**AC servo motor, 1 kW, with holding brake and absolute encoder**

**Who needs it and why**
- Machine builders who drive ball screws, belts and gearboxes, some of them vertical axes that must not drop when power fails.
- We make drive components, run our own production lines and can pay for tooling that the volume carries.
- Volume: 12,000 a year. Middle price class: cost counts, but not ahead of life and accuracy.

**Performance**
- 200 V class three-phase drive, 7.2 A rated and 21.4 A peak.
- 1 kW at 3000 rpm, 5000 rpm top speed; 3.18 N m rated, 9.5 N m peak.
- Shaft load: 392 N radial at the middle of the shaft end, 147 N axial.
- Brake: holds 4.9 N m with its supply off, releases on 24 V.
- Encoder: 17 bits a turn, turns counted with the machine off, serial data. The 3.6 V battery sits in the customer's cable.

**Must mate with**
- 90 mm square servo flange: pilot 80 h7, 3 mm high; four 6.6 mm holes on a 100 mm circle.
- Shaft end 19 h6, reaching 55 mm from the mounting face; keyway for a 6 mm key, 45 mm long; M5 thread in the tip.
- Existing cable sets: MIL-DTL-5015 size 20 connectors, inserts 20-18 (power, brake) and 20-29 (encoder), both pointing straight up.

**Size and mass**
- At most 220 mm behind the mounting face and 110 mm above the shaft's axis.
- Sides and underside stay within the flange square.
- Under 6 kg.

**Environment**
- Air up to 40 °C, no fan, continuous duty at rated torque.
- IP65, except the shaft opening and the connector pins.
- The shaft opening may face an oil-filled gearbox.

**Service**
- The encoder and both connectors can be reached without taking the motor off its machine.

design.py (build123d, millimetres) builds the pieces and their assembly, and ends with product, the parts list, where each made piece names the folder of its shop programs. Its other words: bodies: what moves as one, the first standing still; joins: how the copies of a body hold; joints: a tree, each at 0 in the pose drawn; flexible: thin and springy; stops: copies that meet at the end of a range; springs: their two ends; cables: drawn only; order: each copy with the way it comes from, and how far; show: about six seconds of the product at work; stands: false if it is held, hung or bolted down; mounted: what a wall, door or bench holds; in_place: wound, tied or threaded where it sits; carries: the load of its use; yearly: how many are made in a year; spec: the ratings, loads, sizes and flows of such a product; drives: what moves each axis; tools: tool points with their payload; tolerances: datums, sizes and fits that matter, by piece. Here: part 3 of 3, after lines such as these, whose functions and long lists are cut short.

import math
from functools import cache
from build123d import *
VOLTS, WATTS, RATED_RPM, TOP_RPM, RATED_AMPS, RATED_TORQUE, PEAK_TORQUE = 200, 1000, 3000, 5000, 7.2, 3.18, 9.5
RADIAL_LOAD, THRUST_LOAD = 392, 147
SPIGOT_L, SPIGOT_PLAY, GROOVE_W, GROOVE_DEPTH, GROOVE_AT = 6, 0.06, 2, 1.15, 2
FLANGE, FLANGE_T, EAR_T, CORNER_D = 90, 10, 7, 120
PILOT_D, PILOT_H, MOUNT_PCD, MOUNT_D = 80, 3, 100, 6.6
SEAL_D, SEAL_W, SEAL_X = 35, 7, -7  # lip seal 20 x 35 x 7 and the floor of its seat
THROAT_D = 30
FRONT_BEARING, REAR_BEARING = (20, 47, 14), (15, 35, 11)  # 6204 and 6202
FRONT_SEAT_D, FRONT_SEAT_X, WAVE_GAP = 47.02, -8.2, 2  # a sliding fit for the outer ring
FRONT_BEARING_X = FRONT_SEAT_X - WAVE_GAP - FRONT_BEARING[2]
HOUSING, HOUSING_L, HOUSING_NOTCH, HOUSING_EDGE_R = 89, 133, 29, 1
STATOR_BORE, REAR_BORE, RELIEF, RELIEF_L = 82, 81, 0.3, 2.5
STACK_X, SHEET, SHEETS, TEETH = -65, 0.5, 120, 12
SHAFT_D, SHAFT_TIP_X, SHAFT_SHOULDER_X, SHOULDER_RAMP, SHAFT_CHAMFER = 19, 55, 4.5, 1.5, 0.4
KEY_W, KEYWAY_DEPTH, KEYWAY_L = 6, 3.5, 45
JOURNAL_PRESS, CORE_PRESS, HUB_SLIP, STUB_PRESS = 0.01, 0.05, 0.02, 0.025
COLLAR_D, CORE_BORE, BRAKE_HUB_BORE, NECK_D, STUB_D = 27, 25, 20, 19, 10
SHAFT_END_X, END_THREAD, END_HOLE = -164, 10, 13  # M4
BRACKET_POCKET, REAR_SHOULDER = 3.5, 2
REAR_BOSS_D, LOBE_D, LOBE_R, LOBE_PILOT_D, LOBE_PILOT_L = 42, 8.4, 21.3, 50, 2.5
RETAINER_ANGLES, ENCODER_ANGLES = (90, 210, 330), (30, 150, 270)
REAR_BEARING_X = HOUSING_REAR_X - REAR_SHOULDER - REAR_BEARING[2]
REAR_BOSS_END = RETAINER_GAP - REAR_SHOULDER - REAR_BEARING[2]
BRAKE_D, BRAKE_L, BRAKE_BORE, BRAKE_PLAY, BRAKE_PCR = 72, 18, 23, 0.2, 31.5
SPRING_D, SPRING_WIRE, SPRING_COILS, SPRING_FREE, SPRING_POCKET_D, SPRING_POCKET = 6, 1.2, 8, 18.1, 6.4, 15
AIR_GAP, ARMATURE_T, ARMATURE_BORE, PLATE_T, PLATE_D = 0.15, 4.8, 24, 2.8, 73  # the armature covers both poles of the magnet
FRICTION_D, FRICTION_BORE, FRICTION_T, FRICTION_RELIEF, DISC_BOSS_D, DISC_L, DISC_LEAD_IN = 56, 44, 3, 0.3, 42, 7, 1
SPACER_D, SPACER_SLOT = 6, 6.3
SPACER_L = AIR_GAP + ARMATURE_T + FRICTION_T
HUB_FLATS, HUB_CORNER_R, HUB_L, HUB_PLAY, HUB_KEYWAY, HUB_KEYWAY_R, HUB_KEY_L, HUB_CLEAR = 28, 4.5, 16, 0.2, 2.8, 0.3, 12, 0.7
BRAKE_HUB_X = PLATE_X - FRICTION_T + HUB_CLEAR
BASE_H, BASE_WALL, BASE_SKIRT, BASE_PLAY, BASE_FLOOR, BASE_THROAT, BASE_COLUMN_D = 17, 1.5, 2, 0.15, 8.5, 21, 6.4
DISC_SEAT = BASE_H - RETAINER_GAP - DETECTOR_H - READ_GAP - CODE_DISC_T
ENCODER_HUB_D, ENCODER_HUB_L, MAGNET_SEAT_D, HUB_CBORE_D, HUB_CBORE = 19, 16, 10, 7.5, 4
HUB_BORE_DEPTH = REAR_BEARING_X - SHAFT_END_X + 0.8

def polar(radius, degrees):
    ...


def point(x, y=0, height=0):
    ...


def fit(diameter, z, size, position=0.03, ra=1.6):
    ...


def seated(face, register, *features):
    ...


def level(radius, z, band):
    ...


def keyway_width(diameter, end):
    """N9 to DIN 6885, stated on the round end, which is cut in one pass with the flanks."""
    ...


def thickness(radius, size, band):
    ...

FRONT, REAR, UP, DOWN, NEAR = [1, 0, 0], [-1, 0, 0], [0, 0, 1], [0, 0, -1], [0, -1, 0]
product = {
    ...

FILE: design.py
    "tolerances": {
        "Housing": seated([0, HOUSING / 2 - 1, 0], fit(STATOR_BORE, FLANGE_T + STACK_X, [-0.035, 0]), fit(REAR_BORE, SPIGOT_L - HOUSING_L, "H7")),
        "Front flange": seated([FLANGE / 2 - 2, 0, 0], fit(PILOT_D, PILOT_H / 2, "h7"), fit(STATOR_BORE - SPIGOT_PLAY, -FLANGE_T - GROOVE_AT / 2, "js7"),
                               fit(FRONT_SEAT_D, FRONT_BEARING_X + FRONT_BEARING[2] / 2, "JS7"), fit(SEAL_D, SEAL_X / 2, "H8", 0.05)),
        "Rear bracket": seated([FLANGE / 2 - 2, 0, 0], fit(REAR_BORE - SPIGOT_PLAY, GROOVE_AT / 2, "js7"), fit(REAR_BEARING[1], REAR_BOSS_END / 2, "H7"),
                               level(THROAT_D / 2 + 1, -REAR_SHOULDER, 0.02), level(REAR_BOSS_D / 2 - 1.5, REAR_BOSS_END, 0.02),
                               {"at": [*polar(LOBE_PILOT_D / 2, ENCODER_ANGLES[0]), REAR_BOSS_END + LOBE_PILOT_L / 2], "size": "h8", "position": 0.03}),
        "Shaft": seated([0, COLLAR_D / 2 - 1, FRONT_BEARING_X], fit(FRONT_BEARING[0] + JOURNAL_PRESS, FRONT_BEARING_X + FRONT_BEARING[2] / 2, "js5", ra=0.4),
                        fit(REAR_BEARING[0] + JOURNAL_PRESS, REAR_BEARING_X + REAR_BEARING[2] / 2, "js5", 0.015, 0.4), fit(SHAFT_D, SHAFT_TIP_X / 2, "h6", 0.02, 0.8),
                        fit(BRAKE_HUB_BORE - HUB_SLIP, BRAKE_HUB_X + HUB_L / 2, "js6"), fit(STUB_D + STUB_PRESS, (REAR_BEARING_X + SHAFT_END_X) / 2, "js5", 0.015, 0.4),
                        keyway_width(SHAFT_D, SHAFT_TIP_X - KEYWAY_L), keyway_width(BRAKE_HUB_BORE, BRAKE_HUB_X + (HUB_L - HUB_KEY_L) / 2)),
        "Brake hub": seated([0, HUB_FLATS / 2, HUB_L], fit(BRAKE_HUB_BORE, HUB_L / 2, "H7")),
        "Encoder hub": seated([ENCODER_HUB_D / 2 - 2, 0, 0], fit(STUB_D, HUB_BORE_DEPTH / 2, "H6", ra=0.8), level(ENCODER_HUB_D / 2 - 1, DISC_SEAT, 0.03)),
        "Encoder base": {"general": "ISO 2768-mK", "datums": [[0, -LOBE_R - BASE_COLUMN_D / 2 + 0.5, 0]], "features": [{"at": [0, -LOBE_R - BASE_COLUMN_D / 2 + 0.5, BASE_H], "place": 0.1}]},
        "Brake body": {"general": "ISO 2768-mK", "datums": [[BRAKE_BORE / 2 + 2, 0, BRAKE_L]], "features": [level(BRAKE_PCR, BRAKE_L - SPRING_POCKET, 0.05)]},
        # these three set the brake's air gap
        "Brake spacer": thickness(SPACER_D / 2 - 0.8, SPACER_L, 0.02),
        "Brake armature": thickness(FRICTION_BORE / 2, ARMATURE_T, 0.01),
        "Friction disc": thickness((FRICTION_D + FRICTION_BORE) / 4, FRICTION_T, 0.02),
    },
    "stands": False,
    "mounted": ["Front flange-1"],
    "spec": {"grams": 5100, "volts": VOLTS, "watts": WATTS, "ip": 65, "rpm": RATED_RPM, "mates": [["Front flange-1", "PCD 100"]],
             "loads": [{"on": "Shaft-1", "newtons": RADIAL_LOAD, "way": [0, 0, -1], "at": point(SHAFT_TIP_X / 2)}, {"on": "Shaft-1", "newtons": THRUST_LOAD, "way": REAR, "at": point(SHAFT_TIP_X)}]},
}
